Kick-off: two-wheeled lunar micro rover for ground tests

We are a start-up, and five laboratories are waiting to try their driving software on our vehicle. They need a small two-wheeled rover to run in sand bays and open test yards. We will build five a year, and the first must reach users this season. Expect changes between units.

What it has to do:
- Drive at 0.3 m/s on level sand, steered by radio, and report wheel motion. Outdoors it also reports its own position.
- Climb and come down a 10 degree slope.
- Keep 30 mm of clearance under the body.
- Run for half an hour at an average of 6 W. The supply is 11.1 V nominal, like the users' other test vehicles.
- Take a 10 g landing on its wheels when it is dropped into the bay.
- Keep dry, fine sand out of the running gear and the electronics.

It travels ready to drive in a case with 320 x 320 x 170 mm inside, and weighs at most 1 kg.

Users charge it from the 19 V adapters they own, which have 5.5 x 2.1 mm plugs. Charging and switching off must work without opening anything. They will open it often for other work, with hand tools.

It will also stand on our table at fairs, so the front needs a face that people remember.

Parts and shop time should stay near 1,200 dollars a rover. A small metalworking job shop makes it, with a plastics printer in the corner. It has no waterjet and no nylon powder printer, and we won't pay for moulds or press tools. One fitter assembles each rover by hand.

---

## What the sand and the slope ask for

I size the drive at the 1 kg limit. On a 10 degree slope, with sand drag taken as 0.2 of the weight, the wheels must push with (0.174 + 0.2) x 9.81 = 3.7 N. On a 72.5 mm radius that is 0.27 N m, or 0.13 N m a wheel. A speed of 0.3 m/s asks for 40 rpm.

In a 10 g landing, a body of about 0.6 kg puts 60 N on the wheels, 30 N on each.

## What the motors push against

With two wheels on one line, the body turns instead of the wheels unless something holds it. A low-slung weight needs no extra part, but 0.6 kg hung 30 mm below the axle resists with 0.18 N m at most, and the slope takes 0.27. The body would go round. So a tail trails on the ground, and the body rests on it 10 degrees nose up.

Driving forward presses the tail down. Braking and reversing lift it, and then only weight helps. The tail ends in a 303 stainless steel shoe of about 64 g. At 190 mm behind the axle it gives 0.12 N m; the strip and the body bring that to about 0.14 N m, or 1.9 N at the tread. On firm ground that holds the rover down a slope of about 13 degrees. The same shoe in aluminium would weigh 22 g and hold about 6 degrees, which fails the brief. Tungsten would be smaller, but the price aim rules it out.

## Wheels that set the belly height

Wheels of 145 mm leave 33 mm under the lowest screw head. Wheels of 120 mm would leave 21 mm. The case allows no more than 170 mm.

A solid rubber tyre of this size, about 410 cm3, would weigh 450 g, so two would use up nearly the whole mass limit, and they would need a mould. I take closed-cell sponge, routed from a slab, with twelve lugs 5 mm high. It is glued on a rim with eight lobes, so that torque presses on the sponge as well as shearing the glue. The rim is printed in PETG. An aluminium disc of 58 mm, wider than the lobes, keeps the tyre from creeping inward.

## Two motors on one line

Motors side by side would make a shorter axle, but each would need another gear stage to reach it. Back to back they drive directly. Each is 69 mm long with its encoder; with 2 mm between them and room for the bearings, the body comes to 180 mm and the rover to 274 mm over the wheels.

I choose a catalogue brushed gearmotor, 25 mm across, 12 V, 99:1, with an encoder. Brushless drives would strain the price. At 11.1 V it gives 0.3 N m at 51 rpm, against the 0.13 N m and 40 rpm needed. Its bridge limits the current, and so the torque, to 0.8 N m.

## Keeping the landing out of the gearbox

The wheel's middle stands 32 mm outside the end plate. With the motor bolted to that plate and the wheel on its 4 mm shaft, 30 N there would make about 1 N m and 160 MPa, and the gearbox bushes would take it all. So a hollow hub runs in two sealed 6800 bearings with centres 8.5 mm apart. The load lies 36.7 mm beyond the outer one, which gives 160 N there and 130 N on the inner, of the 840 N that each bears. The hub's journal, 10 mm with a 7.6 mm bore, sees 1.1 N m / 65 mm3 = 17 MPa. Even the full 1 kg landing on one wheel, 98 N, gives only 520 N on the outer bearing and 55 MPa in the hub.

The motor drives through a stainless sleeve inside the hub. One end is bonded on the shaft, the other is a hexagon clamped by a set screw, so the coupling adds no backlash. Its 4 mm stem bears 64 MPa at 0.8 N m and bends a little if the motor is out of line.

Mount, housing and hub are turned from 6061. The seats that must share an axis are cut in one chucking. A felt ring keeps sand from the outer bearing.

## A box that opens without unplugging the panel

A body milled from solid would cost hours for each rover, and a moulded one a tool. Two folded U's of 1.52 mm 5052 need neither. The chassis is floor and end plates; the cover is front, top and back. Cutting files can change between units.

The rocker switch and the charging jack sit on a tab folded up from the floor. The cover's back wall is notched from below, so it lifts away past them and past the tail. Eight M3 screws hold it, in four corner brackets and two cross spacers.

The front is cut as a sunburst of eight windows, which gives it its face and takes out weight. Black PET film backs the windows. Metal would screen the radio, so its film antenna sits in a large rear window. The satellite receiver's patch looks out through the top and stands 0.3 mm proud of it. The gap of 0.5 mm round it and the lamp hole beside it would let in fine dust, so a lid printed in clear PETG is glued over both. Clear film closes the other lamp hole.

## Where the battery goes

At 6 W, half an hour takes 3 Wh. A three-cell pack of 11.1 V and 550 mAh holds 6.1 Wh. With its protection board it is up to 23 mm high. Below the motors there are 18.5 mm, beside them 18.8 mm, and above the control board 15.6 mm, so it doesn't fit inside. It is taped on top of the cover, on a pad and a plate. That leaves it exposed and above the axle. I accept the height but not the exposure, as a stone or a fall on its back could pierce the pack and set it alight. So the pack's protection is missed as yet. Before the first rover goes out, a rigid hood must cover it. Its stiffness, its footing between the windows of the top and its way round the tapes and leads have to be worked out, and a drop upside down onto a stone has to show that the hood keeps off the cells.

The control board, 124 x 42 mm, lies over the motors on four 50 mm nylon standoffs. It carries radio, inertial sensor, motor bridges and a charger for the 19 V adapter. No cable crosses a turning joint. The battery's power leads slide into an open slot in the cover with a split grommet round them. Its balance lead drops through a top window, where a split rubber guard keeps it off the metal.

## The tail as a beam

Two motors at their limit give 1.6 N m, or 8.3 N at 193 mm. With a knock I take 12 N. A channel of 0.91 mm sheet, 14 x 7 mm, has a section modulus of about 20 mm3 at the rear floor screw. The load stands 173 mm from there, so it bears about 100 MPa, roughly half of what 5052-H32 yields at.

## Putting it together

Tail, switch, jack, spacers and standoffs go on the open floor. Each motor is lowered in with its mount. The sleeve goes on the shaft from outside, then hub, bearings and housing plug in together, and two cross screws lock them. Brackets and board follow, then the cover with its battery, and the wheels last. For service, eight screws free the cover, and its leads have slack enough to be unplugged. Four bolts free a wheel.

## Check against the brief

- Case: met as drawn, 274 x 286 x 145 mm in 320 x 320 x 170 mm; the hood must keep within that height.
- Mass: met on paper as drawn. The budget is 720 g, but adding up the pieces gives nearer 830 g of the 1 kg, which leaves 170 g for the hood and seals. To be weighed.
- Clearance: 33 mm under the body with the tyres unloaded; how far the sponge gives is to be tested. The tail runs lower and has to ride over stones.
- Speed: 0.39 m/s at 51 rpm on firm ground, which leaves 22% for slip; to be tested in sand.
- Slope: the torque suffices, and so does the tail's weight at a steady speed; grip in sand is to be tested.
- Half an hour: met at 6 W. The 6 W itself is to be tested.
- Landing: bearings and hub hold by calculation; the whole body is to be tested.
- Sand: the bearings are to be tested. The electronics miss the target for fine dust, as the cover leaves gaps of 1 mm at its ends and 2 mm at the floor, and is open round the tail and round the switch's tab. Before the first rover goes out, seals must close the gaps and both lead openings. Their section and squeeze have to be worked out, so that they fill the folded corners and still let the cover slide in between the end plates. One switch lead bows out about 2 mm through the gap under the front wall and must be rerouted inside, and the rocker needs a dust boot. The closed box then needs a dust test, and a check of its heat while driving and while charging.
- Radio, position, wheel motion: provided, to be tested.
- Charging and switching off while closed: provided; the charger is to be tested.
- Opening with hand tools: provided, eight screws and four plugs. Opening often is missed as yet: the antenna's U.FL plug is rated for only about 30 matings, so a connector with a longer life must take its place.
- Cost: not costed. Brushed motors, folded sheet, steel ballast and routed tyres serve it, but parts and shop hours have to be priced against the 1,200 dollars.
- Delivery this season: not shown. The hood and seals have to be designed first, and the suppliers asked for their lead times.

The main weakness is reverse. There are only 1.9 N for backing and braking, so I expect the rover to back over a step of 2 mm at most. Left alone, a hard stop from 0.55 m/s should lift the tail by about 26 degrees before it falls back. So in braking and reversing the controller eases off once its inertial sensor sees the tail rise faster than 60 degrees a second, or the nose dip 10 degrees below level. Driving onto a 10 degree slope at 0.3 m/s turns the body at only about 16, as the tail follows 190 mm behind. The second limit is for backing against a stone at less than 0.08 m/s, which turns the body too slowly for the first. Facing down a 10 degree slope the body stands level, so it doesn't reach that limit either. This control is to be tested. The model doesn't yet have the battery's hood, the seals, the rocker's dust boot, the rerouted switch lead or the longer-lived antenna connector.

design.py (build123d, millimetres) builds the pieces and their assembly, and ends with product, the parts list, where each made piece names the folder of its shop programs. Its other words: bodies: what moves as one, the first standing still; joins: how the copies of a body hold; joints: a tree, each at 0 in the pose drawn; flexible: thin and springy; rolls: how it runs on the floor; cables: drawn only; order: each copy with the way it comes from, and how far; show: about six seconds of the product at work; along: threaded on before the wire is fixed; yearly: how many are made in a year; spec: the ratings, loads, sizes and flows of such a product; drives: what moves each axis. Part 1 of 2:

FILE: design.py
"""Two-wheeled lunar micro rover: a folded aluminium box between two sponge wheels, with a trailing tail."""
from math import copysign, cos, radians, sin, tan

from build123d import *


# Sizes of the body are measured from the middle of the box: x along the axle, y to the rear, z up.
PITCH = 10  # the body rests nose up on its tail
BODY_L, BODY_D, BODY_H, AXLE_Z = 180, 66, 70, -2.5
SHEET = BEND_R = 1.52
M3, M3_CLEAR, M25, M25_CLEAR = 3, 3.4, 2.5, 2.9
END_X, WALL_Y, TOP_Z = BODY_L / 2, BODY_D / 2, BODY_H / 2
INNER_X, FLOOR_Z = END_X - SHEET, SHEET - TOP_Z

# Cover and its film liners
COVER_L, SKIRT_Z = 175, -31.5
FIELD_X, FIELD_Z0, FIELD_Z1 = 82.5, -26, 28.3  # the field of the sunburst
RIB_W, WINDOW_R, TIP_R = 9, 1.75, 3
RIBS = [(27.5, 9.5), (34, 38.5), (31.5, 59.5), (31.5, 90)]  # height at the middle, slope
COVER_SCREW_X, UPPER_SCREW_Z, LOWER_SCREW_Z, LOBE_R = 68, 26.5, -25, 5
TOP_WINDOW_R = 0.8
TOP_PAIRS = [
    [(5, 8.5), (62, 24.5), (62, 26.5), (5, 26.5)],
    [(10, -2.5), (45, -2.5), (45, 9.5), (10, -0.7)],
    [(9, -7.5), (17, -16), (17, -7.5)],
    [(5, -13), (5, -26.5), (18, -26.5)],
]
TOP_SLOTS = [(-82, -26.5, -22, -12), (22, -26.5, 51, -12), (58, -26.5, 82, -12), (74, -1.5, 82, 10.5), (75, 22, 82, 26.5)]
STATUS_AT, STATUS_D, STATUS_FILM_D = (0, -5), 5, 11  # over the board's lamp
FILM, LINER_L, LINER_Z0, LINER_Z1, LINER_D = 0.2, 172, -31, 31.5, 59
LINED_Y, CEILING_Z = WALL_Y - SHEET - FILM, TOP_Z - SHEET - FILM
LEAD_X, LEAD_SLOT_Y, LEAD_SLOT = -10.5, 18.8, (7.5, 14)  # the balance plug, 5.5 x 12.4, passes the liner with 0.8 a side
GUARD_L, GUARD_T, GUARD_PLAY = 11.5, 1.5, 0.1  # rubber in the window's end keeps the balance lead off the metal
GUARD_SLIT_Y, GUARD_SLIT, SPLIT = 16, (1.5, 6.5), 0.3  # guard and grommet are split, and go round their leads from the side
GROMMET_AT, GROMMET_HOLE, GROMMET_D, GROMMET_LIP, GROMMET_BORE = (-80, 6), 8, 11, 1.2, 5
GROMMET_SLOT = 7  # open to the cover's end: leads and grommet slide in, and the XT30 passes no hole
REAR_POST, REAR_RAIL_Z = 8, (-9, -5)  # between the rear windows

# Switch and charging jack stay on a tab of the floor when the cover is lifted
TAB_X, TAB_W, TAB_H, TAB_RELIEF_R, PANEL_Z = -30, 40, 26.5, 4, -19
SWITCH_X, SWITCH_CUTOUT = -36, (19.2, 12.9)  # cut-out of a 21 x 15 snap-in rocker
JACK_X, JACK_THREAD, JACK_HOLE, JACK_BORE, JACK_L = -17, 8, 8.2, 5.7, 13  # for a 5.5 x 2.1 barrel plug
PANEL_NOTCH, NOTCH_PLAY = (37, 15), 1
TAB_Y = WALL_Y + BEND_R + SHEET

# Satellite receiver under the top plate
GPS_AT, GPS_HOLES, GPS_BOARD, GPS_GAP = (62, 5), (25.5, 24), (31, 30, 1), 2
PATCH, PATCH_H, PATCH_WINDOW = 13, 4, 14
LAMP_AT, LAMP_D = (62, 18.5), 4
GPS_Z = CEILING_Z - GPS_GAP - GPS_BOARD[2]
LID_W, LID_Y0, LID_Y1, LID_T, LID_R, LID_ROOM = 18, -4, 22, 1.2, 1.5, 0.6  # over patch and lamp, between the screws' heads; the patch stands 0.3 proud

# Corner brackets and cross spacers
COVER_PLAY, COVER_LEAD_IN = 0.25, 1  # a side, for the liner's glue and the bends; the cover's screws spring brackets and skirts over it
FRAME_Y = LINED_Y - COVER_PLAY
END_SCREW_Y, BRACKET_W, BRACKET_TIP, CLINCH_HOLE = 21, 9, 5, 4.2
SPACER_W, SPACER_H, SPACER_WEB, SPACER_POST, SPACER_R, SPACER_SCREW_Y = 6, 12, 4, 7, 3.5, 14

# Gearmotor 25D x 69L over its encoder cap, with the standard face: 7 mm pilot, two M3 at 17 mm, 4 mm shaft with a flat
GEARBOX_D, GEARBOX_L, CAN_D, CAN_L, ENCODER_D, ENCODER_L = 25, 23, 24.4, 31, 24, 15
PILOT_D, PILOT_L, FACE_HOLES, FACE_THREAD_L = 7, 2.5, 17, 6
SHAFT_D, SHAFT_L, SHAFT_FLAT, FLAT_Z, SHAFT_INSIDE = 4, 12.5, 1.5, 3.5, 6
PILOT_PLAY, SHAFT_PLAY, OUTLET_R = 0.04, 0.02, 13.5
LAST_GEAR_D, LAST_GEAR_W, GEAR_PLAY = 8, 2, 0.05  # keeps the shaft in its gearbox

# Two 6800 bearings a wheel, in a housing that plugs into the motor mount from outside
# A 30 N landing on a wheel gives them 160 and 130 N of the 840 N that each bears, and the gearbox none.
BEARING_BORE, BEARING_D, BEARING_W, INNER_RING_D, SEAL_BORE, SEAL_D = 10, 19, 5, 12.9, 13.3, 16.8
BEARING_GAP, BEARING_SPACER_D, BEARING_SPACER_BORE = 3.5, 12.5, 10.1
PAIR_L = 2 * BEARING_W + BEARING_GAP
SEAT_D, JOURNAL_D = BEARING_D + 0.01, BEARING_BORE + 0.004  # H7 for the standing rings, k5 for the turning ones
CLIP_T, CLIP_W, CLIP_LUG, GROOVE_D, GROOVE_W = 1, 1.8, 3.3, 9.6, 1.1  # DIN 471 10 x 1
HOUSING_D, HOUSING_PLAY, HOUSING_WALL, HOUSING_BORE, PLATE_PLAY = 24, 0.03, 1, 12.6, 0.2
HOUSING_PROUD = 0.3  # its chamfer stands clear of the end plate
FELT_D, FELT_T, FELT_SQUEEZE = 17, 1.5, 0.2  # squeezed from the recess and from the neck: 14%
HOUSING_L = PAIR_L + FELT_T + HOUSING_WALL
HOUSING_SCREW_ANGLES, HOUSING_SCREW_HOLE = (60, 120), 3.2  # two cross screws, between the bearings
MOUNT_D, MOUNT_FLOOR, MOUNT_ROOM_D, MOUNT_ROOM_L = 26, 1.6, 17.4, 2.7
MOUNT_FLANGE_D, MOUNT_FLANGE_T, EAR_W, EAR_ROOT_R = 28, 4.3, 7.5, 3.5
HEAD_POCKET_D, HEAD_SEAT, LEAD_IN = 6.35, 1.3, 0.3  # the motor screws' heads are sunk clear of the turning circlip
MOUNT_CIRCLE, MOUNT_ANGLES = 38, (15, 195, 285)
MOUNT_STEP, MOUNT_BORE_L = MOUNT_FLOOR + MOUNT_ROOM_L, HOUSING_L - SHEET - HOUSING_PROUD
MOUNT_L = MOUNT_STEP + MOUNT_BORE_L
MOTOR_X, BEARING_X = INNER_X - MOUNT_L, END_X + HOUSING_PROUD - HOUSING_L
ENCODER_X = MOTOR_X - GEARBOX_L - CAN_L  # the motors' faces stand 140 apart, which leaves 2 between the caps

# Drive sleeve: its D-hole is bonded on the motor's shaft and its hexagon is clamped in the hub, so it has no backlash
# The stem between them bears 64 MPa at 0.8 N m, and bends: a motor that is 0.05 out of line feels about 10 N.
SLEEVE_D, SLEEVE_MOUTH_D, SLEEVE_CENTRE_D, D_HOLE_L, CHIP_ROOM = 6.2, 4.1, 2.5, 6, 1.5
SLEEVE_DEPTH, SLEEVE_X = SHAFT_L - FLAT_Z, MOTOR_X + FLAT_Z
STEM_D, STEM_R, STEM_Z = 4, 2, 12
DRIVE_AF, DRIVE_PLAY, HUB_BORE, SOCKET_DRILL_D = 6.35, 0.04, 7.6, 6.5
SOCKET_AF = DRIVE_AF + DRIVE_PLAY
SET_SCREW_L, SET_SCREW_ANGLE = 8, 270  # M3, in the hub's flange, on a flat of the hexagon

# Hub and wheel
NECK_D, NECK_L, COLLAR_D, COLLAR_L, FLANGE_D, FLANGE_T = 12, 11.2, 15, 3, 26, 5
HUB_NOSE_D, HUB_NOSE_L, HUB_PILOT_D, HUB_PILOT_L = 9.9, 2.3, 11, 2.5
HUB_L = HUB_NOSE_L + PAIR_L + NECK_L + COLLAR_L + FLANGE_T
HUB_X = BEARING_X - HUB_NOSE_L
WHEEL_X = HUB_X + HUB_L
HUB_BORE_L, SLEEVE_L = HUB_L - FLANGE_T - 1, WHEEL_X - SLEEVE_X
WHEEL_R, WHEEL_W, LUGS, LUG_H, LUG_L = 72.5, 30, 12, 5, 22.5
WHEEL_TURN = {-1: 22, 1: 8}
LUG_ROOT_R = 1.7
DISC_D, DISC_T, BOLT_CIRCLE, BOLTS, BOLT_ANGLE = 58, 0.91, 19, 4, 45
RECESS_D = DISC_D + 0.6
RIM_D, RIM_WALL, RIM_FLOOR, RIM_LOBES, RIM_LOBE_R, RIM_L = 47, 1.1, 2, 8, 3.5, WHEEL_W - DISC_T

# Control board
BOARD_L, BOARD_W, BOARD_T, BOARD_R, BOARD_HOLE_D, BATTERY_PIN_D = 124, 42, 1.2, 3, 3.2, 1.9
STANDOFF_X, STANDOFF_Y, STANDOFF_L, STANDOFF_AF, STANDOFF_THREAD_L = 46, 17, 50, 5.5, 8
BOARD_Z = FLOOR_Z + STANDOFF_L
# Side-entry connectors: pins, pitch, width, body behind and before the pins, height, depth of the mouth, plug outside
CONNECTORS = {
    "Battery": (2, 5, 10, 1, 13.1, 5.2, 6, 6),  # XT30
    "Switch": (2, 2.5, 7.4, 2.3, 9.2, 6.1, 6, 2),  # JST XH
    "Charge": (2, 2, 5.9, 1.35, 6.25, 4.8, 5, 2),  # JST PH
    "Balance": (4, 2.5, 12.4, 2.3, 9.2, 6.1, 6, 2),  # JST XH
    "Motor": (6, 2, 13.9, 1.35, 6.25, 4.8, 5, 2),  # JST PH
    "Receiver": (4, 2, 9.9, 1.35, 6.25, 4.8, 5, 2),  # JST PH
}
SOCKET_WALL, SOCKET_KEY, PLUG_GRIP = 0.6, 1.2, 0.04
# Middle of the pin row on the board, and the turn from a mouth that faces the front
SOCKETS = {"Battery": [(-48.5, 3, -90)], "Switch": [(-30, -11.5, 0)], "Charge": [(-37, 14.5, 180)], "Balance": [(-2, 4, 90)],
           "Motor": [(-12, 14.5, 180), (12, -14.5, 0)], "Receiver": [(55.5, 0, 90)]}
RADIO_AT, RADIO_JACK = (32, 10.5), (6, 6.5)  # the radio module, and its U.FL jack from there
ANTENNA_AT, ANTENNA = (43, 0), (35, 9, 0.2)  # on the film of the large rear window, 15 or more from any metal

# Battery pack on the top plate
PACK_X0, PACK_X1, PACK_Y0, PACK_Y1, PACK_H, PACK_R = -75, -20, -8, 22, 17, 3
RIDGE_Y, CROWN = 4, 0.8
HUMP = [(-33, CROWN), (-26, 6), (PACK_X1, 3)]  # x and rise of the wrap over the protection board
PACK_END, LEAD_BOOT = (3.5, 14, 11, 8, 1.5), (9, 8.5, 10, 3.5, 3)  # y, height, width, depth and length of the end plate and the leads' sleeve
PAD_L, PAD_W, PAD_T, PLATE_T, TAPE_T = 53, 29, 1.5, 1.5, 0.3
PACK_Z = TOP_Z + PAD_T + PLATE_T
WIDE_TAPE, NARROW_TAPE = [(-46, CROWN), *HUMP, (-17, 2)], [(-78, CROWN), (-72, CROWN)]

# Tail: a strip folded to a channel, and a solid steel shoe whose weight holds it down
TAIL_W, TAIL_H, TAIL_T, TAIL_Y0, TAIL_Y1, TAIL_SCREW_Y = 14, 7, 0.91, -11, 204, (-6, 26)
SHOE_W, SHOE_SCREW_Y, NOSE_L = 31, (188, 200), 20
SOLE_Y, SOLE_R, RAMP_ANGLE, TOE_ANGLE, TOE_H, TOE_R = (195, 210), 12, 18, 45, 7, 7
SOLE_Z = [AXLE_Z - FLOOR_Z + (y * sin(radians(PITCH)) - WHEEL_R) / cos(radians(PITCH)) for y in SOLE_Y]  # the ground, from the strip's underside
SHOE_Y0 = SOLE_Y[0] + SOLE_Z[0] / tan(radians(RAMP_ANGLE))
SHOE_Y1 = SOLE_Y[1] + (TOE_H - 2 - SOLE_Z[1]) / tan(radians(TOE_ANGLE))

SIGNS = (-1, 1)
ON_Z = (Align.CENTER, Align.CENTER, Align.MIN)
UNDER_Z = (Align.CENTER, Align.CENTER, Align.MAX)
COVER_SCREWS = [(s * COVER_SCREW_X, z) for z in (UPPER_SCREW_Z, LOWER_SCREW_Z) for s in SIGNS]
GPS_SCREWS = [(GPS_AT[0] + s * GPS_HOLES[0] / 2, GPS_AT[1] + t * GPS_HOLES[1] / 2) for s in SIGNS for t in SIGNS]
MOUNT_SCREWS = [(MOUNT_CIRCLE / 2 * cos(radians(a)), MOUNT_CIRCLE / 2 * sin(radians(a))) for a in MOUNT_ANGLES]
FACE_SCREWS = [(s * FACE_HOLES / 2, 0) for s in SIGNS]
WHEEL_BOLTS = [(p.position.X, p.position.Y) for p in PolarLocations(BOLT_CIRCLE / 2, BOLTS, BOLT_ANGLE)]
STANDOFFS = [(s * STANDOFF_X, t * STANDOFF_Y) for s in SIGNS for t in SIGNS]
FLOOR_SCREWS = [(s * COVER_SCREW_X, t * SPACER_SCREW_Y) for s in SIGNS for t in SIGNS]
TAIL_SCREWS, SHOE_SCREWS = [(0, y) for y in TAIL_SCREW_Y], [(0, y) for y in SHOE_SCREW_Y]


# ---------------------------------------------------------------- the box

def u_section(width, height, thickness=SHEET, radius=BEND_R):
    """A U of sheet standing on y = 0, open at the top."""
    with BuildSketch() as section:
        Rectangle(width, height, align=(Align.CENTER, Align.MIN))
        with Locations((0, thickness)):
            Rectangle(width - 2 * thickness, height, align=(Align.CENTER, Align.MIN), mode=Mode.SUBTRACT)
        fillet(section.vertices().group_by(Axis.Y)[1], radius)
        fillet(section.vertices().group_by(Axis.Y)[0], radius + thickness)
    return section.sketch


def make_chassis():
    with BuildPart() as chassis:
        with BuildSketch(Plane.XZ):
            with Locations((0, -TOP_Z)):
                add(u_section(BODY_L, BODY_H))
        extrude(amount=WALL_Y, both=True)
        with BuildSketch(Plane.YZ.offset(TAB_X)):
            with Locations((0, -TOP_Z)):
                add(u_section(2 * TAB_Y, TAB_H))
            split(bisect_by=Plane.YZ)
        extrude(amount=TAB_W / 2, both=True)
        with BuildSketch(Plane.XZ.offset(-TAB_Y)):
            with Locations((SWITCH_X, PANEL_Z)):
                Rectangle(*SWITCH_CUTOUT)
            with Locations((JACK_X, PANEL_Z)):
                Circle(JACK_HOLE / 2)
        extrude(amount=SHEET, mode=Mode.SUBTRACT)
        for s in SIGNS:
            with BuildSketch(Plane((s * INNER_X, 0, 0), (0, s, 0), (s, 0, 0))):
                with Locations((0, AXLE_Z)):
                    Circle((HOUSING_D + PLATE_PLAY) / 2)
                    with Locations(*MOUNT_SCREWS):
                        Circle(M3_CLEAR / 2)
                with Locations(*[(t * END_SCREW_Y, UPPER_SCREW_Z) for t in SIGNS]):
                    Circle(M3_CLEAR / 2)
            extrude(amount=SHEET, mode=Mode.SUBTRACT)
        with BuildSketch(Plane.XY.offset(-TOP_Z)):
            with Locations(*FLOOR_SCREWS, *STANDOFFS, *TAIL_SCREWS):
                Circle(M3_CLEAR / 2)
            with Locations(*[(TAB_X + s * (TAB_W / 2 + TAB_RELIEF_R), WALL_Y) for s in SIGNS]):
                Circle(TAB_RELIEF_R)
        extrude(amount=SHEET, mode=Mode.SUBTRACT)
    return chassis.part


def sunburst():
    """The windows of the front wall."""
    with BuildSketch() as field:
        with Locations((0, FIELD_Z0)):
            Rectangle(FIELD_X, FIELD_Z1 - FIELD_Z0, align=Align.MIN)
        for height, slope in RIBS:
            with Locations(Location((0, height), -slope)):
                Rectangle(2 * BODY_L, RIB_W, mode=Mode.SUBTRACT)
        tip, *corners = field.vertices().sort_by_distance((COVER_SCREW_X, FIELD_Z0))
        fillet(corners, WINDOW_R)
        fillet(field.vertices().sort_by_distance(tip)[0], TIP_R)  # clear of the lower screw's head
        with Locations((COVER_SCREW_X, UPPER_SCREW_Z)):
            Circle(LOBE_R, mode=Mode.SUBTRACT)
            Rectangle(2 * LOBE_R, LOBE_R, align=(Align.CENTER, Align.MIN), mode=Mode.SUBTRACT)
        fillet([v for v in field.vertices() if abs(v.Y - FIELD_Z1) < 0.01 and abs(abs(v.X - COVER_SCREW_X) - LOBE_R) < 0.01], TOP_WINDOW_R)
        mirror(about=Plane.YZ)
    return field.sketch


def rear_windows():
    """The right one is the radio's."""
    with BuildSketch() as windows:
        for x0, z0, x1, z1 in [(REAR_POST / 2, FIELD_Z0, FIELD_X, FIELD_Z1), (-FIELD_X, REAR_RAIL_Z[1], -REAR_POST / 2, FIELD_Z1), (-FIELD_X, FIELD_Z0, TAB_X - TAB_W / 2 - REAR_POST / 2, REAR_RAIL_Z[0])]:
            with Locations((x0, z0)):
                Rectangle(x1 - x0, z1 - z0, align=Align.MIN)
        with Locations((0, FIELD_Z0)):  # a bridge over the tail
            Rectangle(TAIL_W + 2 * REAR_POST, 2 * REAR_POST, mode=Mode.SUBTRACT)
        fillet(windows.vertices(), WINDOW_R)
        for x, z in COVER_SCREWS:
            SlotCenterPoint((x, z + copysign(LOBE_R, z)), (x, z), 2 * LOBE_R, mode=Mode.SUBTRACT)
    return windows.sketch


def top_windows():
    with BuildSketch() as windows:
        for corners in TOP_PAIRS:
            Polygon(*corners, align=None)
        mirror(about=Plane.YZ)
        for x0, y0, x1, y1 in TOP_SLOTS:
            with Locations((x0, y0)):
                Rectangle(x1 - x0, y1 - y0, align=Align.MIN)
        fillet(windows.vertices(), TOP_WINDOW_R)
    return windows.sketch


def top_openings():
    """What passes through both the top plate and its liner."""
    with BuildSketch() as openings:
        with Locations(STATUS_AT):
            Circle(STATUS_D / 2)
        with Locations(GPS_AT):
            RectangleRounded(PATCH_WINDOW, PATCH_WINDOW, TOP_WINDOW_R)
        with Locations(*GPS_SCREWS):
            Circle(M25_CLEAR / 2)
        with Locations(LAMP_AT):
            Circle(LAMP_D / 2)
    return openings.sketch


def rear_notch():
    """Open at the bottom, so that the rear wall slides down over switch, jack and tail."""
    hanging = (Align.CENTER, Align.MAX)
    with BuildSketch() as notch:
        with Locations((TAB_X + NOTCH_PLAY, PANEL_Z + PANEL_NOTCH[1] / 2)):
            Rectangle(PANEL_NOTCH[0], BODY_H, align=hanging)
        with Locations((TAIL_W / 2 + NOTCH_PLAY, FLOOR_Z + TAIL_H + NOTCH_PLAY)):
            Rectangle(2 * TAIL_W, BODY_H, align=Align.MAX)
        fillet(notch.vertices(), TOP_WINDOW_R)
    return notch.sketch


def make_cover():
    with BuildPart() as cover:
        with BuildSketch(Plane.YZ):
            with Locations(Location((0, TOP_Z), 180)):
                add(u_section(BODY_D, TOP_Z - SKIRT_Z))
        extrude(amount=COVER_L / 2, both=True)
        with BuildSketch(Plane.XZ):
            add(sunburst())
            with Locations(*COVER_SCREWS):
                Circle(M3_CLEAR / 2)
        extrude(amount=WALL_Y, mode=Mode.SUBTRACT)
        with BuildSketch(Plane.XZ):
            add(rear_windows())
            with Locations(*COVER_SCREWS):
                Circle(M3_CLEAR / 2)
            add(rear_notch())
        extrude(amount=-WALL_Y, mode=Mode.SUBTRACT)
        with BuildSketch(Plane.XY.offset(TOP_Z)):
            add(top_windows())
            add(top_openings())
            with Locations(GROMMET_AT):
                Circle(GROMMET_HOLE / 2)
                Rectangle(GROMMET_D, GROMMET_SLOT, align=(Align.MAX, Align.CENTER))
        extrude(amount=-SHEET, mode=Mode.SUBTRACT)
    return cover.part


def make_front_liner():
    with BuildPart() as liner:
        with BuildSketch():
            with Locations((0, LINER_Z0)):
                RectangleRounded(LINER_L, LINER_Z1 - LINER_Z0, 1, align=(Align.CENTER, Align.MIN))
            with Locations(*COVER_SCREWS):
                Circle(M3_CLEAR / 2, mode=Mode.SUBTRACT)
        extrude(amount=FILM)
    return liner.part


def make_rear_liner():
    with BuildPart() as liner:
        add(make_front_liner())
        extrude(rear_notch(), FILM, mode=Mode.SUBTRACT)
    return liner.part


def make_top_liner():
    with BuildPart() as liner:
        with BuildSketch():
            RectangleRounded(LINER_L, LINER_D, 1)
            add(top_openings(), mode=Mode.SUBTRACT)
            with Locations((LEAD_X, LEAD_SLOT_Y)):
                RectangleRounded(*LEAD_SLOT, 1, mode=Mode.SUBTRACT)
            with Locations((-LINER_L / 2, GROMMET_AT[1])):
                SlotCenterPoint((0, 0), (LINER_L / 2 + GROMMET_AT[0], 0), GROMMET_D + 1, mode=Mode.SUBTRACT)
        extrude(amount=FILM)
    return liner.part


def make_status_film():
    """Clear, on the outside of the top plate."""
    with BuildPart() as film:
        Cylinder(STATUS_FILM_D / 2, FILM, align=ON_Z)
    return film.part


def make_receiver_lid():
    """Clear, on the outside of the top plate, with room for the patch. Printed with its pocket up."""
    with BuildPart() as lid:
        with BuildSketch():
            with Locations((GPS_AT[0], (LID_Y0 + LID_Y1) / 2)):
                RectangleRounded(LID_W, LID_Y1 - LID_Y0, LID_R)
        extrude(amount=LID_T)
        with BuildSketch():
            with Locations(GPS_AT):
                RectangleRounded(PATCH_WINDOW, PATCH_WINDOW, TOP_WINDOW_R)
        extrude(amount=LID_ROOM, mode=Mode.SUBTRACT)
    return lid.part


def make_lead_guard():
    """Fills the inner end of the left rear top window once the plug has gone through; the wires slip in edgewise from its rear edge."""
    with BuildPart() as guard:
        with BuildSketch() as outline:
            Polygon(*[(-x, y) for x, y in reversed(TOP_PAIRS[0])], align=None)
            offset(amount=-GUARD_PLAY, kind=Kind.INTERSECTION)
            split(bisect_by=Plane.YZ.offset(-TOP_PAIRS[0][0][0] - GUARD_L))
            fillet(outline.vertices(), TOP_WINDOW_R)
            with Locations((LEAD_X, GUARD_SLIT_Y)):
                SlotOverall(GUARD_SLIT[1], GUARD_SLIT[0], rotation=90, mode=Mode.SUBTRACT)
                Rectangle(SPLIT, WALL_Y, align=(Align.CENTER, Align.MIN), mode=Mode.SUBTRACT)
        extrude(amount=GUARD_T)
    return guard.part


BRACKET_LONG, BRACKET_SHORT = INNER_X - COVER_SCREW_X, FRAME_Y - END_SCREW_Y  # outer corner to each nut


def folded_bracket():
    with BuildPart() as bracket:
        with BuildSketch() as section:
            Rectangle(BRACKET_LONG + BRACKET_TIP, BRACKET_SHORT + BRACKET_TIP, align=Align.MIN)
            with Locations((SHEET, SHEET)):
                Rectangle(BODY_D, BODY_D, align=Align.MIN, mode=Mode.SUBTRACT)
            fillet(section.vertices().sort_by_distance((SHEET, SHEET))[0], BEND_R)
            fillet(section.vertices().sort_by_distance((-1, -1))[0], BEND_R + SHEET)
        extrude(amount=BRACKET_W / 2, both=True)
        with Locations(Plane((BRACKET_LONG, 0, 0), z_dir=(0, -1, 0)), Plane((0, BRACKET_SHORT, 0), z_dir=(-1, 0, 0))):
            Hole(CLINCH_HOLE / 2, SHEET)
    return bracket.part


def make_corner_bracket():
    """Both edges of the long leg lead the cover in, as either may be the top."""
    with BuildPart() as bracket:
        add(folded_bracket())
        with BuildSketch(Plane.YZ):
            with Locations(*[(0, s * BRACKET_W / 2) for s in SIGNS]):
                RegularPolygon(COVER_LEAD_IN, 4)
        extrude(amount=BRACKET_LONG + BRACKET_TIP, mode=Mode.SUBTRACT)
    return bracket.part


def make_cross_spacer():
    """Lies along x on y = 0."""
    with BuildPart() as spacer:
        with BuildSketch() as outline:
            Rectangle(2 * FRAME_Y, SPACER_H, align=(Align.CENTER, Align.MIN))
            chamfer(outline.vertices().group_by(Axis.Y)[-1], COVER_LEAD_IN)
            with Locations((0, SPACER_WEB)):
                RectangleRounded(2 * (FRAME_Y - SPACER_POST), SPACER_H, SPACER_R, align=(Align.CENTER, Align.MIN), mode=Mode.SUBTRACT)
        extrude(amount=SPACER_W / 2, both=True)
        with Locations(*[Plane((s * FRAME_Y, LOWER_SCREW_Z - FLOOR_Z, 0), z_dir=(s, 0, 0)) for s in SIGNS]):
            Hole(M3 / 2, SPACER_POST + SPACER_R)
        with Locations(*[Plane((s * SPACER_SCREW_Y, 0, 0), z_dir=(0, -1, 0)) for s in SIGNS]):
            Hole(M3 / 2, SPACER_WEB)
    return spacer.part


# ---------------------------------------------------------------- the drive, along z toward the wheel

def turned(outline):
    """Half section of a turned piece from (radius, z) or (radius, z, chamfer) corners."""
    with BuildSketch(Plane.XZ) as section:
        Polygon(*[p[:2] for p in outline], align=None)
        for r, z, *size in outline:
            if size:
                chamfer(section.vertices().sort_by_distance((r, z))[0], size[0])
    return section.sketch


def mount_flange():
    with BuildSketch() as flange:
        Circle(MOUNT_FLANGE_D / 2)
        for screw in MOUNT_SCREWS:
            SlotCenterPoint(Vector(screw) / 2, screw, EAR_W)
        fillet([v for v in flange.vertices() if Vector(v).length < MOUNT_CIRCLE / 2 and abs(v.Y) > 0.01], EAR_ROOT_R)
    return flange.sketch


def across(diameter, z):
    """The places of the housing's cross screws on a barrel."""
    return [Rot(0, 0, angle) * Pos(diameter / 2, 0, z + PAIR_L / 2) * Rot(0, 90, 0) for angle in HOUSING_SCREW_ANGLES]


def make_motor_mount():
    with BuildPart() as mount:
        revolve(turned([(0, 0), (MOUNT_D / 2, 0, LEAD_IN), (MOUNT_D / 2, MOUNT_L), (0, MOUNT_L)]), Axis.Z)
        extrude(Pos(Z=MOUNT_L) * mount_flange(), MOUNT_FLANGE_T, dir=(0, 0, -1))
        revolve(turned([
            (0, 0), (PILOT_D / 2 + LEAD_IN, 0), (PILOT_D / 2, LEAD_IN), (PILOT_D / 2, MOUNT_FLOOR), (MOUNT_ROOM_D / 2, MOUNT_FLOOR), (MOUNT_ROOM_D / 2, MOUNT_STEP),
            (HOUSING_D / 2, MOUNT_STEP), (HOUSING_D / 2, MOUNT_L - LEAD_IN), (HOUSING_D / 2 + LEAD_IN, MOUNT_L), (0, MOUNT_L)]), Axis.Z, mode=Mode.SUBTRACT)
        with Locations(*[(x, y, MOUNT_STEP) for x, y in FACE_SCREWS]):
            CounterBoreHole(M3_CLEAR / 2, HEAD_POCKET_D / 2, MOUNT_STEP - HEAD_SEAT)
        with Locations(*[(x, y, MOUNT_L) for x, y in MOUNT_SCREWS]):
            Hole(M3 / 2, MOUNT_FLANGE_T)
        with Locations(*across(MOUNT_D, MOUNT_STEP)):
            Hole(HOUSING_SCREW_HOLE / 2, MOUNT_D / 4)
    return mount.part


def make_bearing_housing():
    """The outer rings are shut between its shoulder and the step of the mount."""
    outer = (HOUSING_D - HOUSING_PLAY) / 2
    with BuildPart() as housing:
        revolve(turned([
            (SEAT_D / 2, 0, LEAD_IN), (outer, 0, 2 * LEAD_IN), (outer, HOUSING_L, LEAD_IN), (HOUSING_BORE / 2, HOUSING_L, LEAD_IN),
            (HOUSING_BORE / 2, PAIR_L + FELT_T), (FELT_D / 2, PAIR_L + FELT_T), (FELT_D / 2, PAIR_L), (SEAT_D / 2, PAIR_L)]), Axis.Z)
        with Locations(*across(HOUSING_D, 0)):
            Hole(M3 / 2, HOUSING_D / 4)
    return housing.part


def ring(outer, inner, length):
    with BuildPart() as piece:
        Cylinder(outer / 2, length, align=ON_Z)
        Hole(inner / 2)
    return piece.part


def make_felt_ring():
    return ring(FELT_D + 2 * FELT_SQUEEZE, NECK_D - 2 * FELT_SQUEEZE, FELT_T)


def make_bearing_spacer():
    """Between the inner rings."""
    with BuildPart() as spacer:
        revolve(turned([
            (BEARING_SPACER_BORE / 2, 0, 0.2), (BEARING_SPACER_D / 2, 0), (BEARING_SPACER_D / 2, BEARING_GAP), (BEARING_SPACER_BORE / 2, BEARING_GAP, 0.2)]), Axis.Z)
    return spacer.part


def make_circlip():
    with BuildPart() as clip:
        with BuildSketch():
            with Locations((0, -CLIP_W / 6)):
                Circle(GROOVE_D / 2 + CLIP_W * 5 / 6)
            with PolarLocations(GROOVE_D / 2 + CLIP_LUG / 2 - 0.1, 2, 68, 88):
                Circle(CLIP_LUG / 2)
                Circle(0.75, mode=Mode.SUBTRACT)
            Circle(GROOVE_D / 2, mode=Mode.SUBTRACT)
            Rectangle(2, BEARING_D, align=(Align.CENTER, Align.MIN), mode=Mode.SUBTRACT)
        extrude(amount=CLIP_T)
    return clip.part


def make_bearing_outer_ring():
    """With its two seals, which lie below the ring's faces."""
    with BuildPart() as race:
        revolve(turned([
            (SEAL_BORE / 2, LEAD_IN), (SEAL_D / 2, LEAD_IN), (SEAL_D / 2, 0), (BEARING_D / 2, 0, LEAD_IN), (BEARING_D / 2, BEARING_W, LEAD_IN),
            (SEAL_D / 2, BEARING_W), (SEAL_D / 2, BEARING_W - LEAD_IN), (SEAL_BORE / 2, BEARING_W - LEAD_IN)]), Axis.Z)
    return race.part


def make_bearing_inner_ring():
    with BuildPart() as race:
        revolve(turned([(BEARING_BORE / 2, 0, LEAD_IN), (INNER_RING_D / 2, 0), (INNER_RING_D / 2, BEARING_W), (BEARING_BORE / 2, BEARING_W, LEAD_IN)]), Axis.Z)
    return race.part


def make_gearmotor():
    rear = -GEARBOX_L - CAN_L
    with BuildPart() as motor:
        revolve(turned([
            (0, rear), (CAN_D / 2, rear, LEAD_IN), (CAN_D / 2, -GEARBOX_L), (GEARBOX_D / 2, -GEARBOX_L), (GEARBOX_D / 2, 0, LEAD_IN),
            ((PILOT_D - PILOT_PLAY) / 2, 0), ((PILOT_D - PILOT_PLAY) / 2, PILOT_L, LEAD_IN), (0, PILOT_L)]), Axis.Z)
        with Locations((0, 0, PILOT_L)):
            Hole((SHAFT_D + SHAFT_PLAY) / 2, PILOT_L + SHAFT_INSIDE)
        with Locations((0, 0, LAST_GEAR_W / 2 - SHAFT_INSIDE)):
            Cylinder(LAST_GEAR_D / 2 + GEAR_PLAY, LAST_GEAR_W + 2 * GEAR_PLAY, mode=Mode.SUBTRACT)
        with Locations(*FACE_SCREWS):
            Hole(M3 / 2, FACE_THREAD_L)
    return motor.part


def make_encoder():
    """The cap over the motor's magnet disc and Hall board, with the outlet of its six leads."""
    with BuildPart() as encoder:
        Cylinder(ENCODER_D / 2, ENCODER_L, align=UNDER_Z)
        fillet(encoder.edges().sort_by(Axis.Z)[0], 1.5)
        with Locations((0, 0, -ENCODER_L / 2)):
            Box(OUTLET_R, 3, 9, align=(Align.MAX, Align.CENTER, Align.CENTER))
    return encoder.part


def make_motor_shaft():
    with BuildPart() as shaft:
        revolve(turned([(0, -SHAFT_INSIDE), ((SHAFT_D - SHAFT_PLAY) / 2, -SHAFT_INSIDE), ((SHAFT_D - SHAFT_PLAY) / 2, SHAFT_L, LEAD_IN), (0, SHAFT_L)]), Axis.Z)
        with Locations((0, 0, -SHAFT_INSIDE)):
            Cylinder(LAST_GEAR_D / 2, LAST_GEAR_W, align=ON_Z)
        with Locations((0, SHAFT_FLAT, FLAT_Z)):
            Box(SHAFT_D, SHAFT_D, SHAFT_L, align=(Align.CENTER, Align.MIN, Align.MIN), mode=Mode.SUBTRACT)
    return shaft.part


def d_hole():
    with BuildSketch() as hole:
        Circle(SHAFT_D / 2)
        with Locations((0, SHAFT_FLAT + SHAFT_PLAY / 2)):
            Rectangle(SHAFT_D, SHAFT_D, align=(Align.CENTER, Align.MIN), mode=Mode.SUBTRACT)
    return hole.sketch


def drill_point(radius):
    """How far the cone of a 140 degree drill runs ahead over that radius."""
    return radius / tan(radians(70))


def make_drive_sleeve():
    """The tip of the motor's shaft stops on the floor of the D-hole; the hexagon lies in the hub's flange."""
    corner, head, pilot = DRIVE_AF / 2 + 2 * LEAD_IN, SLEEVE_L - FLANGE_T, SLEEVE_DEPTH + CHIP_ROOM
    with BuildPart() as sleeve:
        with BuildSketch():
            RegularPolygon(DRIVE_AF / 2, 6, major_radius=False)
        extrude(amount=SLEEVE_L)
        revolve(turned([
            (SLEEVE_MOUTH_D / 2, 0, LEAD_IN), (SLEEVE_D / 2, 0, LEAD_IN), (SLEEVE_D / 2, STEM_Z + STEM_R), (corner, STEM_Z + STEM_R), (corner, SLEEVE_L, 3 * LEAD_IN),
            (SLEEVE_CENTRE_D / 2, SLEEVE_L), (0, SLEEVE_L - SLEEVE_CENTRE_D / 2),
            (0, pilot + drill_point(SHAFT_FLAT)), (SHAFT_FLAT, pilot), (SHAFT_FLAT, SLEEVE_DEPTH - D_HOLE_L), (SLEEVE_MOUTH_D / 2, SLEEVE_DEPTH - D_HOLE_L)]), Axis.Z, mode=Mode.INTERSECT)
        with BuildSketch(Plane.XZ):
            with Locations((STEM_D / 2 + STEM_R, (STEM_Z + head) / 2)):
                SlotOverall(head - STEM_Z, 2 * STEM_R, rotation=90)
        revolve(axis=Axis.Z, mode=Mode.SUBTRACT)
        extrude(d_hole(), SLEEVE_DEPTH, mode=Mode.SUBTRACT)
    return sleeve.part


# ---------------------------------------------------------------- the wheel

def set_screw_place(radius):
    """A place on the set screw's axis, facing out of the hub."""
    return Rot(0, 0, SET_SCREW_ANGLE) * Pos(radius, 0, HUB_L - FLANGE_T / 2) * Rot(0, 90, 0)


def make_hub():
    groove, shoulder, flange, top = HUB_NOSE_L - GROOVE_W, HUB_NOSE_L + PAIR_L, HUB_L - FLANGE_T, HUB_L + HUB_PILOT_L
    with BuildPart() as hub:
        revolve(turned([
            (HUB_BORE / 2, 0, LEAD_IN), (HUB_NOSE_D / 2, 0, LEAD_IN), (HUB_NOSE_D / 2, groove), (GROOVE_D / 2, groove), (GROOVE_D / 2, HUB_NOSE_L), (JOURNAL_D / 2, HUB_NOSE_L),
            (JOURNAL_D / 2, shoulder), (NECK_D / 2, shoulder, 0.2), (NECK_D / 2, flange - COLLAR_L), (COLLAR_D / 2, flange - COLLAR_L, LEAD_IN), (COLLAR_D / 2, flange),
            (FLANGE_D / 2, flange, LEAD_IN), (FLANGE_D / 2, HUB_L, LEAD_IN), (HUB_PILOT_D / 2, HUB_L), (HUB_PILOT_D / 2, top, LEAD_IN),
            (SOCKET_DRILL_D / 2, top), (SOCKET_DRILL_D / 2, HUB_BORE_L + drill_point((HUB_BORE - SOCKET_DRILL_D) / 2)), (HUB_BORE / 2, HUB_BORE_L)]), Axis.Z)
        with BuildSketch():
            RegularPolygon(SOCKET_AF / 2, 6, major_radius=False)
        extrude(amount=top, mode=Mode.SUBTRACT)
        with Locations(set_screw_place(FLANGE_D / 2)):
            Hole(M3 / 2, FLANGE_D / 2)
        with Locations(*[(x, y, HUB_L) for x, y in WHEEL_BOLTS]):
            Hole(M3 / 2, FLANGE_T)
    return hub.part


def make_wheel_disc():
    with BuildPart() as disc:
        Cylinder(DISC_D / 2, DISC_T, align=ON_Z)
        Hole((HUB_PILOT_D + PLATE_PLAY) / 2)
        with Locations(*WHEEL_BOLTS):
            Hole(M3_CLEAR / 2)
    return disc.part


def spline(inset=0):
    """The lobed seat of the tyre on its rim."""
    with BuildSketch() as seat:
        Circle(RIM_D / 2 - inset)
        with PolarLocations(RIM_D / 2, RIM_LOBES):
            Circle(RIM_LOBE_R - inset)
        fillet([v for v in seat.vertices() if Vector(v).length < RIM_D / 2 - inset + 0.01], LUG_ROOT_R + inset)
    return seat.sketch


def make_wheel_rim():
    """A cup, open outward. At 0.8 N m its lobes press the sponge with 0.04 MPa; the glue alone would bear 0.007."""
    with BuildPart() as rim:
        extrude(spline(), RIM_L)
        extrude(Pos(Z=RIM_FLOOR) * spline(RIM_WALL), RIM_L, mode=Mode.SUBTRACT)
        Hole((HUB_PILOT_D + PLATE_PLAY) / 2)
        with Locations(*WHEEL_BOLTS):
            Hole(M3_CLEAR / 2)
    return rim.part


def tread():
    with BuildSketch() as outline:
        Circle(WHEEL_R - LUG_H)
        with PolarLocations(WHEEL_R - LUG_H, LUGS):
            Rectangle(4 * LUG_H, LUG_L)
        Circle(WHEEL_R, mode=Mode.INTERSECT)
        fillet([v for v in outline.vertices() if Vector(v).length < WHEEL_R - LUG_H / 2], LUG_ROOT_R)
    return outline.sketch


def make_tyre():
    with BuildPart() as tyre:
        extrude(tread(), WHEEL_W)
        extrude(spline(), WHEEL_W, mode=Mode.SUBTRACT)
        Cylinder(RECESS_D / 2, DISC_T, align=ON_Z, mode=Mode.SUBTRACT)
    return tyre.part


# ---------------------------------------------------------------- the tail

def make_tail_strip():
    """Lies on the floor inside the box, flanges up, so that the belly and its own underside are smooth."""
    with BuildPart() as strip:
        with BuildSketch(Plane.XZ.offset(-TAIL_Y1)):
            add(u_section(TAIL_W, TAIL_H, TAIL_T, TAIL_T))
        extrude(amount=TAIL_Y1 - TAIL_Y0)
        with Locations(*TAIL_SCREWS, *SHOE_SCREWS):
            Hole(M3_CLEAR / 2)
    return strip.part


def shoe_side():
    """A ramp that runs out on the strip without a step, a flat sole, and a toe that rides up in reverse."""
    heel = TAIL_Y1 + TOE_R / 2
    with BuildSketch() as side:
        Polygon((SHOE_Y0, 0), *zip(SOLE_Y, SOLE_Z), (SHOE_Y1, TOE_H - 2), (SHOE_Y1, TOE_H), (heel + TOE_H, TOE_H), (heel, 0), align=None)
        fillet(side.vertices().sort_by(Axis.Y)[:2], SOLE_R)
        fillet(side.vertices().sort_by_distance((heel, 0))[0], TOE_R)
    return side.sketch


def make_tail_shoe():
    """The strip lies on z = 0. The nose narrows to the strip's width, and turns stones aside."""
    with BuildPart() as shoe:
        extrude(Plane.YZ * shoe_side(), SHOE_W / 2, both=True)
        with BuildSketch():
            Polygon((TAIL_W / 2, SHOE_Y0), (SHOE_W / 2, SHOE_Y0), (SHOE_W / 2, SHOE_Y0 + NOSE_L), align=None)
            mirror(about=Plane.YZ)
        extrude(amount=SOLE_Z[0], mode=Mode.SUBTRACT)
        with Locations(*SHOE_SCREWS):
            Hole(M3 / 2)
    return shoe.part


# ---------------------------------------------------------------- the electrics

def make_control_board():
    with BuildPart() as board:
        with BuildSketch():
            RectangleRounded(BOARD_L, BOARD_W, BOARD_R)
            with Locations(*STANDOFFS):
                Circle(BOARD_HOLE_D / 2, mode=Mode.SUBTRACT)
            with Locations(SOCKETS["Battery"][0][:2]), GridLocations(0, CONNECTORS["Battery"][1], 1, 2):
                Circle(BATTERY_PIN_D / 2, mode=Mode.SUBTRACT)
        extrude(amount=BOARD_T)
    return board.part


def make_standoff():
    with BuildPart() as standoff:
        with BuildSketch():
            RegularPolygon(STANDOFF_AF / 2, 6, major_radius=False)
        extrude(amount=STANDOFF_L)
        with Locations((0, 0, 0), (0, 0, STANDOFF_L)):
            Hole(M3 / 2, STANDOFF_THREAD_L)
    return standoff.part


def plug_nose(kind, oversize=0):
    """The keyed section of a plug, at the socket's mouth."""
    _, _, width, _, front, height, _, _ = CONNECTORS[kind]
    with BuildSketch(Plane.XZ.offset(front)) as nose:
        with Locations((0, height / 2)):
            Rectangle(width - 2 * SOCKET_WALL + oversize, height - 2 * SOCKET_WALL + oversize)
            Rectangle(SOCKET_KEY, height / 2, align=(Align.CENTER, Align.MIN))
    return nose.sketch


def make_socket(kind):
    _, _, width, back, front, height, mouth, _ = CONNECTORS[kind]
    with BuildPart() as socket:
        with Locations((0, back)):
            Box(width, back + front, height, align=(Align.CENTER, Align.MAX, Align.MIN))
        extrude(plug_nose(kind), mouth, dir=(0, 1, 0), mode=Mode.SUBTRACT)
    return socket.part


def make_plug(kind):
    _, _, width, _, front, height, mouth, grip = CONNECTORS[kind]
    with BuildPart() as plug:
        extrude(plug_nose(kind, PLUG_GRIP), mouth, dir=(0, 1, 0))
        with Locations((0, -front, height / 2)):
            Box(width, grip, height - SOCKET_WALL, align=(Align.CENTER, Align.MAX, Align.CENTER))
    return plug.part


def make_power_switch():
    """Panel face at z = 0, body below."""
    with BuildPart() as switch:
        Box(19, 12.7, 11, align=UNDER_Z)
        Box(21, 15, 2, align=ON_Z)
        with BuildSketch(Plane.XZ):
            Polygon((-8.3, 2), (8.3, 2), (8.3, 5), (0, 3.2), (-8.3, 3), align=None)
            Polygon((-9.5, -7), (9.5, -7), (10, -SHEET), (-10, -SHEET), align=None)  # the catches
        extrude(amount=5, both=True)
        with Locations(*[(s * 3.5, 0, -11) for s in SIGNS]):
            Box(0.8, 4.8, 6, align=UNDER_Z)
    return switch.part


def make_charging_jack():
    """Panel face at z = 0, body below."""
    with BuildPart() as jack:
        revolve(turned([
            (0, -JACK_L), (3.25, -JACK_L), (3.25, -8), (JACK_THREAD / 2, -8), (JACK_THREAD / 2, 0), (5, 0), (5, 2, LEAD_IN), (JACK_BORE / 2, 2), (JACK_BORE / 2, -7.5),
            (1, -7.5), (1, 0, LEAD_IN), (0, 0)]), Axis.Z)
    return jack.part


def make_dust_plug():
    """Keeps the sand out of the jack."""
    with BuildPart() as plug:
        revolve(turned([(1.5, -4), (JACK_BORE / 2 + 0.2, -4, LEAD_IN), (JACK_BORE / 2 + 0.2, 0), (5.5, 0), (5.5, 1.5, LEAD_IN), (0, 1.5), (0, 0), (1.5, 0)]), Axis.Z)
    return plug.part


def make_radio_antenna():
    with BuildPart() as antenna:
        Box(*ANTENNA, align=ON_Z)
    return antenna.part


def make_grommet():
    """Split on the side away from the cover's open slot."""
    with BuildPart() as grommet:
        revolve(turned([
            (GROMMET_BORE / 2, -SHEET - GROMMET_LIP), (GROMMET_D / 2, -SHEET - GROMMET_LIP, 0.5), (GROMMET_D / 2, -SHEET), (GROMMET_HOLE / 2, -SHEET),
            (GROMMET_HOLE / 2, 0), (GROMMET_D / 2, 0), (GROMMET_D / 2, GROMMET_LIP, 0.5), (GROMMET_BORE / 2, GROMMET_LIP)]), Axis.Z)
        Box(GROMMET_D, SPLIT, GROMMET_D, align=(Align.MIN, Align.CENTER, Align.CENTER), mode=Mode.SUBTRACT)
    return grommet.part


def make_receiver():
    with BuildPart() as receiver:
        Box(*GPS_BOARD, align=ON_Z)
        Box(16, 12, 2.4, align=UNDER_Z)
        with GridLocations(*GPS_HOLES, 2, 2):
            Hole(M25_CLEAR / 2)
    return receiver.part


def make_patch_antenna():
    with BuildPart() as patch:
        Box(PATCH, PATCH, PATCH_H, align=ON_Z)
        fillet(patch.edges().filter_by(Axis.Z), 1.2)
    return patch.part


def make_receiver_spacer():
    return ring(5, M25_CLEAR, GPS_GAP)


def make_pack_pad():
    with BuildPart() as pad:
        with BuildSketch():
            RectangleRounded(PAD_L, PAD_W, 1)
        extrude(amount=PAD_T)
    return pad.part


def make_pack_plate():
    with BuildPart() as plate:
        with BuildSketch():
            RectangleRounded(PACK_X1 - PACK_X0, PACK_Y1 - PACK_Y0, 1)
        extrude(amount=PLATE_T)
    return plate.part


def pack_top(rise):
    """Front corner, ridge and rear corner of the pack, above the top plate."""
    top = PACK_Z - TOP_Z + PACK_H
    return (PACK_Y0, top), (RIDGE_Y, top + rise), (PACK_Y1, top)


def make_battery():
    feet = (PACK_Y0, PACK_Z - TOP_Z), (PACK_Y1, PACK_Z - TOP_Z)
    with BuildPart() as battery:
        for x, rise in [(PACK_X0, CROWN), *HUMP]:
            with BuildSketch(Plane.YZ.offset(x)):
                with BuildLine():
                    FilletPolyline(feet[0], *pack_top(rise), feet[1], radius=PACK_R)
                    Line(*feet)
                make_face()
        loft(ruled=True)
        for y, z, width, depth, length in (PACK_END, LEAD_BOOT):
            with BuildSketch(Plane.YZ.offset(PACK_X1)):
                with Locations((y, z)):
                    RectangleRounded(width, depth, 1.5)
            extrude(amount=length)
    return battery.part


def tape(sections, front_foot):
    """A strip over the pack, with a foot stuck down before and behind it."""
    rear_foot = [(PACK_Y1, 6), (PACK_Y1 + 3.5, 0), (PACK_Y1 + 7.5, 0)]
    with BuildPart() as strip:
        for x, rise in sections:
            with BuildSketch(Plane.YZ.offset(x)):
                with BuildLine():
                    FilletPolyline(*front_foot, *pack_top(rise), *rear_foot, radius=PACK_R)
                    offset(amount=TAPE_T, side=Side.LEFT)
                make_face()
        loft(ruled=True)
    return strip.part


def make_wide_tape():
    return tape(WIDE_TAPE, [(-27.5, 0), (-16, 0), (PACK_Y0, 5.5)])


def make_narrow_tape():
    return tape(NARROW_TAPE, [(-19, -SHEET), (-15.5, -SHEET), (PACK_Y0, 9)])


# ---------------------------------------------------------------- standard parts

def make_pan_screw(d, length):
    """ISO 7045, with its cross recess."""
    head, height = {M25: (5, 2.1), M3: (5.6, 2.4)}[d]
    with BuildPart() as screw:
        with BuildSketch(Plane.XZ):
            with BuildLine():
                Polyline((0, height), (0, -length), (d / 2 - LEAD_IN, -length), (d / 2, LEAD_IN - length), (d / 2, 0), (head / 2, 0), (head / 2, 0.4 * height))
                RadiusArc((head / 2, 0.4 * height), (0, height), -0.65 * head)
            make_face()
        revolve(axis=Axis.Z)
        with BuildSketch(Plane.XY.offset(0.35 * height)):
            Rectangle(d, d / 4)
            Rectangle(d / 4, d)
        extrude(amount=height, mode=Mode.SUBTRACT)
    return screw.part


def make_button_screw(length):
    """ISO 7380 M3, with its hexagon socket."""
    with BuildPart() as screw:
        with BuildSketch(Plane.XZ):
            with BuildLine():
                Polyline((1.3, 1.65), (0, 1.65), (0, -length), (M3 / 2 - LEAD_IN, -length), (M3 / 2, LEAD_IN - length), (M3 / 2, 0), (2.85, 0), (2.85, LEAD_IN))
                RadiusArc((2.85, LEAD_IN), (1.3, 1.65), -3.5)
            make_face()
        revolve(axis=Axis.Z)
        with BuildSketch(Plane.XY.offset(1.65)):
            RegularPolygon(1, 6, major_radius=False)
        extrude(amount=-1.1, mode=Mode.SUBTRACT)
    return screw.part


def make_set_screw(length):
    """ISO 4026 M3, with its hexagon socket."""
    with BuildPart() as screw:
        revolve(turned([(0, -length), (M3 / 2, -length, LEAD_IN), (M3 / 2, 0), (0, 0)]), Axis.Z)
        with BuildSketch():
            RegularPolygon(0.75, 6, major_radius=False)
        extrude(amount=-2, mode=Mode.SUBTRACT)
    return screw.part


def make_nut(d, flats, height, collar=0):
    with BuildPart() as nut:
        with BuildSketch():
            RegularPolygon(flats / 2, 6, major_radius=False)
        extrude(amount=height)
        if collar:
            Cylinder(0.47 * flats, height + collar, align=ON_Z)
        Hole(d / 2)
    return nut.part


def make_clinch_nut():
    with BuildPart() as nut:
        Cylinder(6.3 / 2, 1.5, align=ON_Z)
        Cylinder(CLINCH_HOLE / 2, 0.9, align=UNDER_Z)
        Hole(M3 / 2)
    return nut.part


# ---------------------------------------------------------------- places

BODY = Pos(0, 0, WHEEL_R) * Rot(-PITCH, 0, 0) * Pos(0, 0, -AXLE_Z)
UP, DOWN, FRONT, REAR, LEFT, RIGHT = (0, 0, 1), (0, 0, -1), (0, -1, 0), (0, 1, 0), (-1, 0, 0), (1, 0, 0)
CORNERS = [(s, t) for s in SIGNS for t in SIGNS]


def on(x, y, z, facing=UP):
    """A place on the body; a piece's z points the way given."""
    return BODY * Location(Plane((x, y, z), RIGHT if facing[0] == 0 else REAR, facing))


def axial(side, x):
    """A place on the axle, z toward the wheel of that side and y up."""
    return BODY * Location(Plane((side * x, 0, AXLE_Z), (0, side, 0), (side, 0, 0)))

def turning(side, x):
    """A place on the axle that turns with the wheel."""
    return axial(side, x) * Rot(0, 0, WHEEL_TURN[side])


def corner(side, end):
    """A corner bracket's place: its long leg lies on the front (-1) or the rear (1) wall."""
    return BODY * Location(Plane((side * INNER_X, end * FRAME_Y, UPPER_SCREW_Z), (-side, 0, 0), (0, 0, side * end)))


def seats(kind):
    return [on(x, y, BOARD_Z + BOARD_T) * Rot(0, 0, turn) for x, y, turn in SOCKETS[kind]]


def point(*p):
    return list((BODY * Pos(*p)).position)


def way(*v):
    return list((Rot(-PITCH, 0, 0) * Pos(*v)).position)


if __name__ == "__main__":
    bracket, clinch_nut, spacer, standoff = make_corner_bracket(), make_clinch_nut(), make_cross_spacer(), make_standoff()
    mount, housing, felt, outer_ring, inner_ring = make_motor_mount(), make_bearing_housing(), make_felt_ring(), make_bearing_outer_ring(), make_bearing_inner_ring()
    motor, shaft, encoder, sleeve, bearing_spacer, circlip = make_gearmotor(), make_motor_shaft(), make_encoder(), make_drive_sleeve(), make_bearing_spacer(), make_circlip()
    hub, disc, rim, tyre, button_screw, set_screw = make_hub(), make_wheel_disc(), make_wheel_rim(), make_tyre(), make_button_screw(6), make_set_screw(SET_SCREW_L)
    m3x4, m3x6, m3x8, m3x10, m25x8 = *[make_pan_screw(M3, length) for length in (4, 6, 8, 10)], make_pan_screw(M25, 8)
    bearings = [(s, x) for s in SIGNS for x in (BEARING_X, BEARING_X + BEARING_W + BEARING_GAP)]
    lock_nut, small_nut, gps_spacer = make_nut(M3, 5.5, 2.4, 1.6), make_nut(M25, 5, 2), make_receiver_spacer()
    sockets, plugs = {kind: make_socket(kind) for kind in CONNECTORS}, {kind: make_plug(kind) for kind in CONNECTORS}
    pack = ((PACK_X0 + PACK_X1) / 2, (PACK_Y0 + PACK_Y1) / 2)
    assembly = Compound(children=[
        BODY * make_chassis(),  # Chassis-1
        BODY * make_cover(),  # Cover-1
        on(0, -LINED_Y, 0, FRONT) * make_front_liner(),  # Front liner-1
        on(0, LINED_Y + FILM, 0, FRONT) * make_rear_liner(),  # Rear liner-1
        on(0, 0, CEILING_Z) * make_top_liner(),  # Top liner-1
        on(0, 0, CEILING_Z + FILM) * make_lead_guard(),  # Lead guard-1
        on(*STATUS_AT, TOP_Z) * make_status_film(),  # Status film-1
        on(0, 0, TOP_Z) * make_receiver_lid(),  # Receiver lid-1
        *[corner(s, t) * bracket for s, t in CORNERS],  # Corner bracket
        *[corner(s, t) * place * clinch_nut for s, t in CORNERS for place in (Pos(BRACKET_LONG, SHEET) * Rot(-90, 0, 0), Pos(SHEET, BRACKET_SHORT) * Rot(0, 90, 0))],  # Clinch nut
        *[on(s * END_X, t * END_SCREW_Y, UPPER_SCREW_Z, (s, 0, 0)) * m3x6 for s, t in CORNERS],  # Bracket screw
        *[on(s * COVER_SCREW_X, 0, FLOOR_Z, RIGHT) * spacer for s in SIGNS],  # Cross spacer
        *[on(s * COVER_SCREW_X, t * WALL_Y, UPPER_SCREW_Z, (0, t, 0)) * m3x6 for t, s in CORNERS],  # Upper cover screw
        *[on(s * COVER_SCREW_X, t * WALL_Y, LOWER_SCREW_Z, (0, t, 0)) * m3x8 for t, s in CORNERS],  # Lower cover screw
        *[on(x, y, -TOP_Z, DOWN) * m3x6 for x, y in FLOOR_SCREWS],  # Floor screw
        *[axial(s, MOTOR_X) * mount for s in SIGNS],  # Motor mount
        *[axial(s, END_X) * Pos(p) * m3x6 for s in SIGNS for p in MOUNT_SCREWS],  # Mount screw
        *[axial(s, MOTOR_X) * motor for s in SIGNS],  # Gearmotor
        *[turning(s, MOTOR_X) * shaft for s in SIGNS],  # Motor shaft
        *[axial(s, ENCODER_X) * encoder for s in SIGNS],  # Encoder
        *[axial(s, MOTOR_X + HEAD_SEAT) * Pos(p) * button_screw for s in SIGNS for p in FACE_SCREWS],  # Motor screw
        *[turning(s, SLEEVE_X) * sleeve for s in SIGNS],  # Drive sleeve
        *[axial(s, BEARING_X) * housing for s in SIGNS],  # Bearing housing
        *[axial(s, BEARING_X) * place * m3x4 for s in SIGNS for place in across(MOUNT_D, 0)],  # Housing screw
        *[axial(s, x) * outer_ring for s, x in bearings],  # Bearing outer ring
        *[axial(s, x) * inner_ring for s, x in bearings],  # Bearing inner ring
        *[axial(s, BEARING_X + BEARING_W) * bearing_spacer for s in SIGNS],  # Bearing spacer
        *[turning(s, BEARING_X - CLIP_T) * circlip for s in SIGNS],  # Circlip
        *[axial(s, BEARING_X + PAIR_L) * felt for s in SIGNS],  # Felt ring
        *[turning(s, HUB_X) * hub for s in SIGNS],  # Hub
        *[turning(s, HUB_X) * set_screw_place(DRIVE_AF / 2 + SET_SCREW_L) * set_screw for s in SIGNS],  # Set screw
        *[turning(s, WHEEL_X) * disc for s in SIGNS],  # Wheel disc
        *[turning(s, WHEEL_X + DISC_T) * rim for s in SIGNS],  # Wheel rim
        *[turning(s, WHEEL_X) * tyre for s in SIGNS],  # Tyre
        *[turning(s, WHEEL_X + DISC_T + RIM_FLOOR) * Pos(p) * m3x10 for s in SIGNS for p in WHEEL_BOLTS],  # Wheel bolt
        on(0, 0, FLOOR_Z) * make_tail_strip(),  # Tail strip-1
        *[on(x, y, -TOP_Z, DOWN) * m3x8 for x, y in TAIL_SCREWS],  # Tail screw
        *[on(x, y, FLOOR_Z + TAIL_T) * lock_nut for x, y in TAIL_SCREWS],  # Tail nut
        on(0, 0, FLOOR_Z) * make_tail_shoe(),  # Tail shoe-1
        *[on(x, y, FLOOR_Z + TAIL_T) * m3x6 for x, y in SHOE_SCREWS],  # Shoe screw
        *[on(x, y, FLOOR_Z) * standoff for x, y in STANDOFFS],  # Standoff
        *[on(x, y, -TOP_Z, DOWN) * m3x8 for x, y in STANDOFFS],  # Standoff screw
        on(0, 0, BOARD_Z) * make_control_board(),  # Control board-1
        *[on(x, y, BOARD_Z + BOARD_T) * m3x8 for x, y in STANDOFFS],  # Board screw
        *[seat * sockets["Battery"] for seat in seats("Battery")],  # Battery socket
        *[seat * plugs["Battery"] for seat in seats("Battery")],  # Battery plug
        *[seat * sockets["Switch"] for seat in seats("Switch")],  # Switch socket
        *[seat * plugs["Switch"] for seat in seats("Switch")],  # Switch plug
        *[seat * sockets["Charge"] for seat in seats("Charge")],  # Charge socket
        *[seat * plugs["Charge"] for seat in seats("Charge")],  # Charge plug
        *[seat * sockets["Balance"] for seat in seats("Balance")],  # Balance socket
        *[seat * plugs["Balance"] for seat in seats("Balance")],  # Balance plug
        *[seat * sockets["Motor"] for seat in seats("Motor")],  # Motor socket
        *[seat * plugs["Motor"] for seat in seats("Motor")],  # Motor plug
        *[seat * sockets["Receiver"] for seat in seats("Receiver")],  # Receiver socket
        *[seat * plugs["Receiver"] for seat in seats("Receiver")],  # Receiver plug
        on(SWITCH_X, TAB_Y, PANEL_Z, REAR) * make_power_switch(),  # Power switch-1
        on(JACK_X, TAB_Y, PANEL_Z, REAR) * make_charging_jack(),  # Charging jack-1
        on(JACK_X, TAB_Y - SHEET, PANEL_Z, FRONT) * make_nut(JACK_THREAD, 10, 2),  # Jack nut-1
        on(JACK_X, TAB_Y + 2, PANEL_Z, REAR) * make_dust_plug(),  # Dust plug-1
        on(ANTENNA_AT[0], LINED_Y, ANTENNA_AT[1], FRONT) * make_radio_antenna(),  # Radio antenna-1
        on(*GROMMET_AT, TOP_Z) * make_grommet(),  # Grommet-1
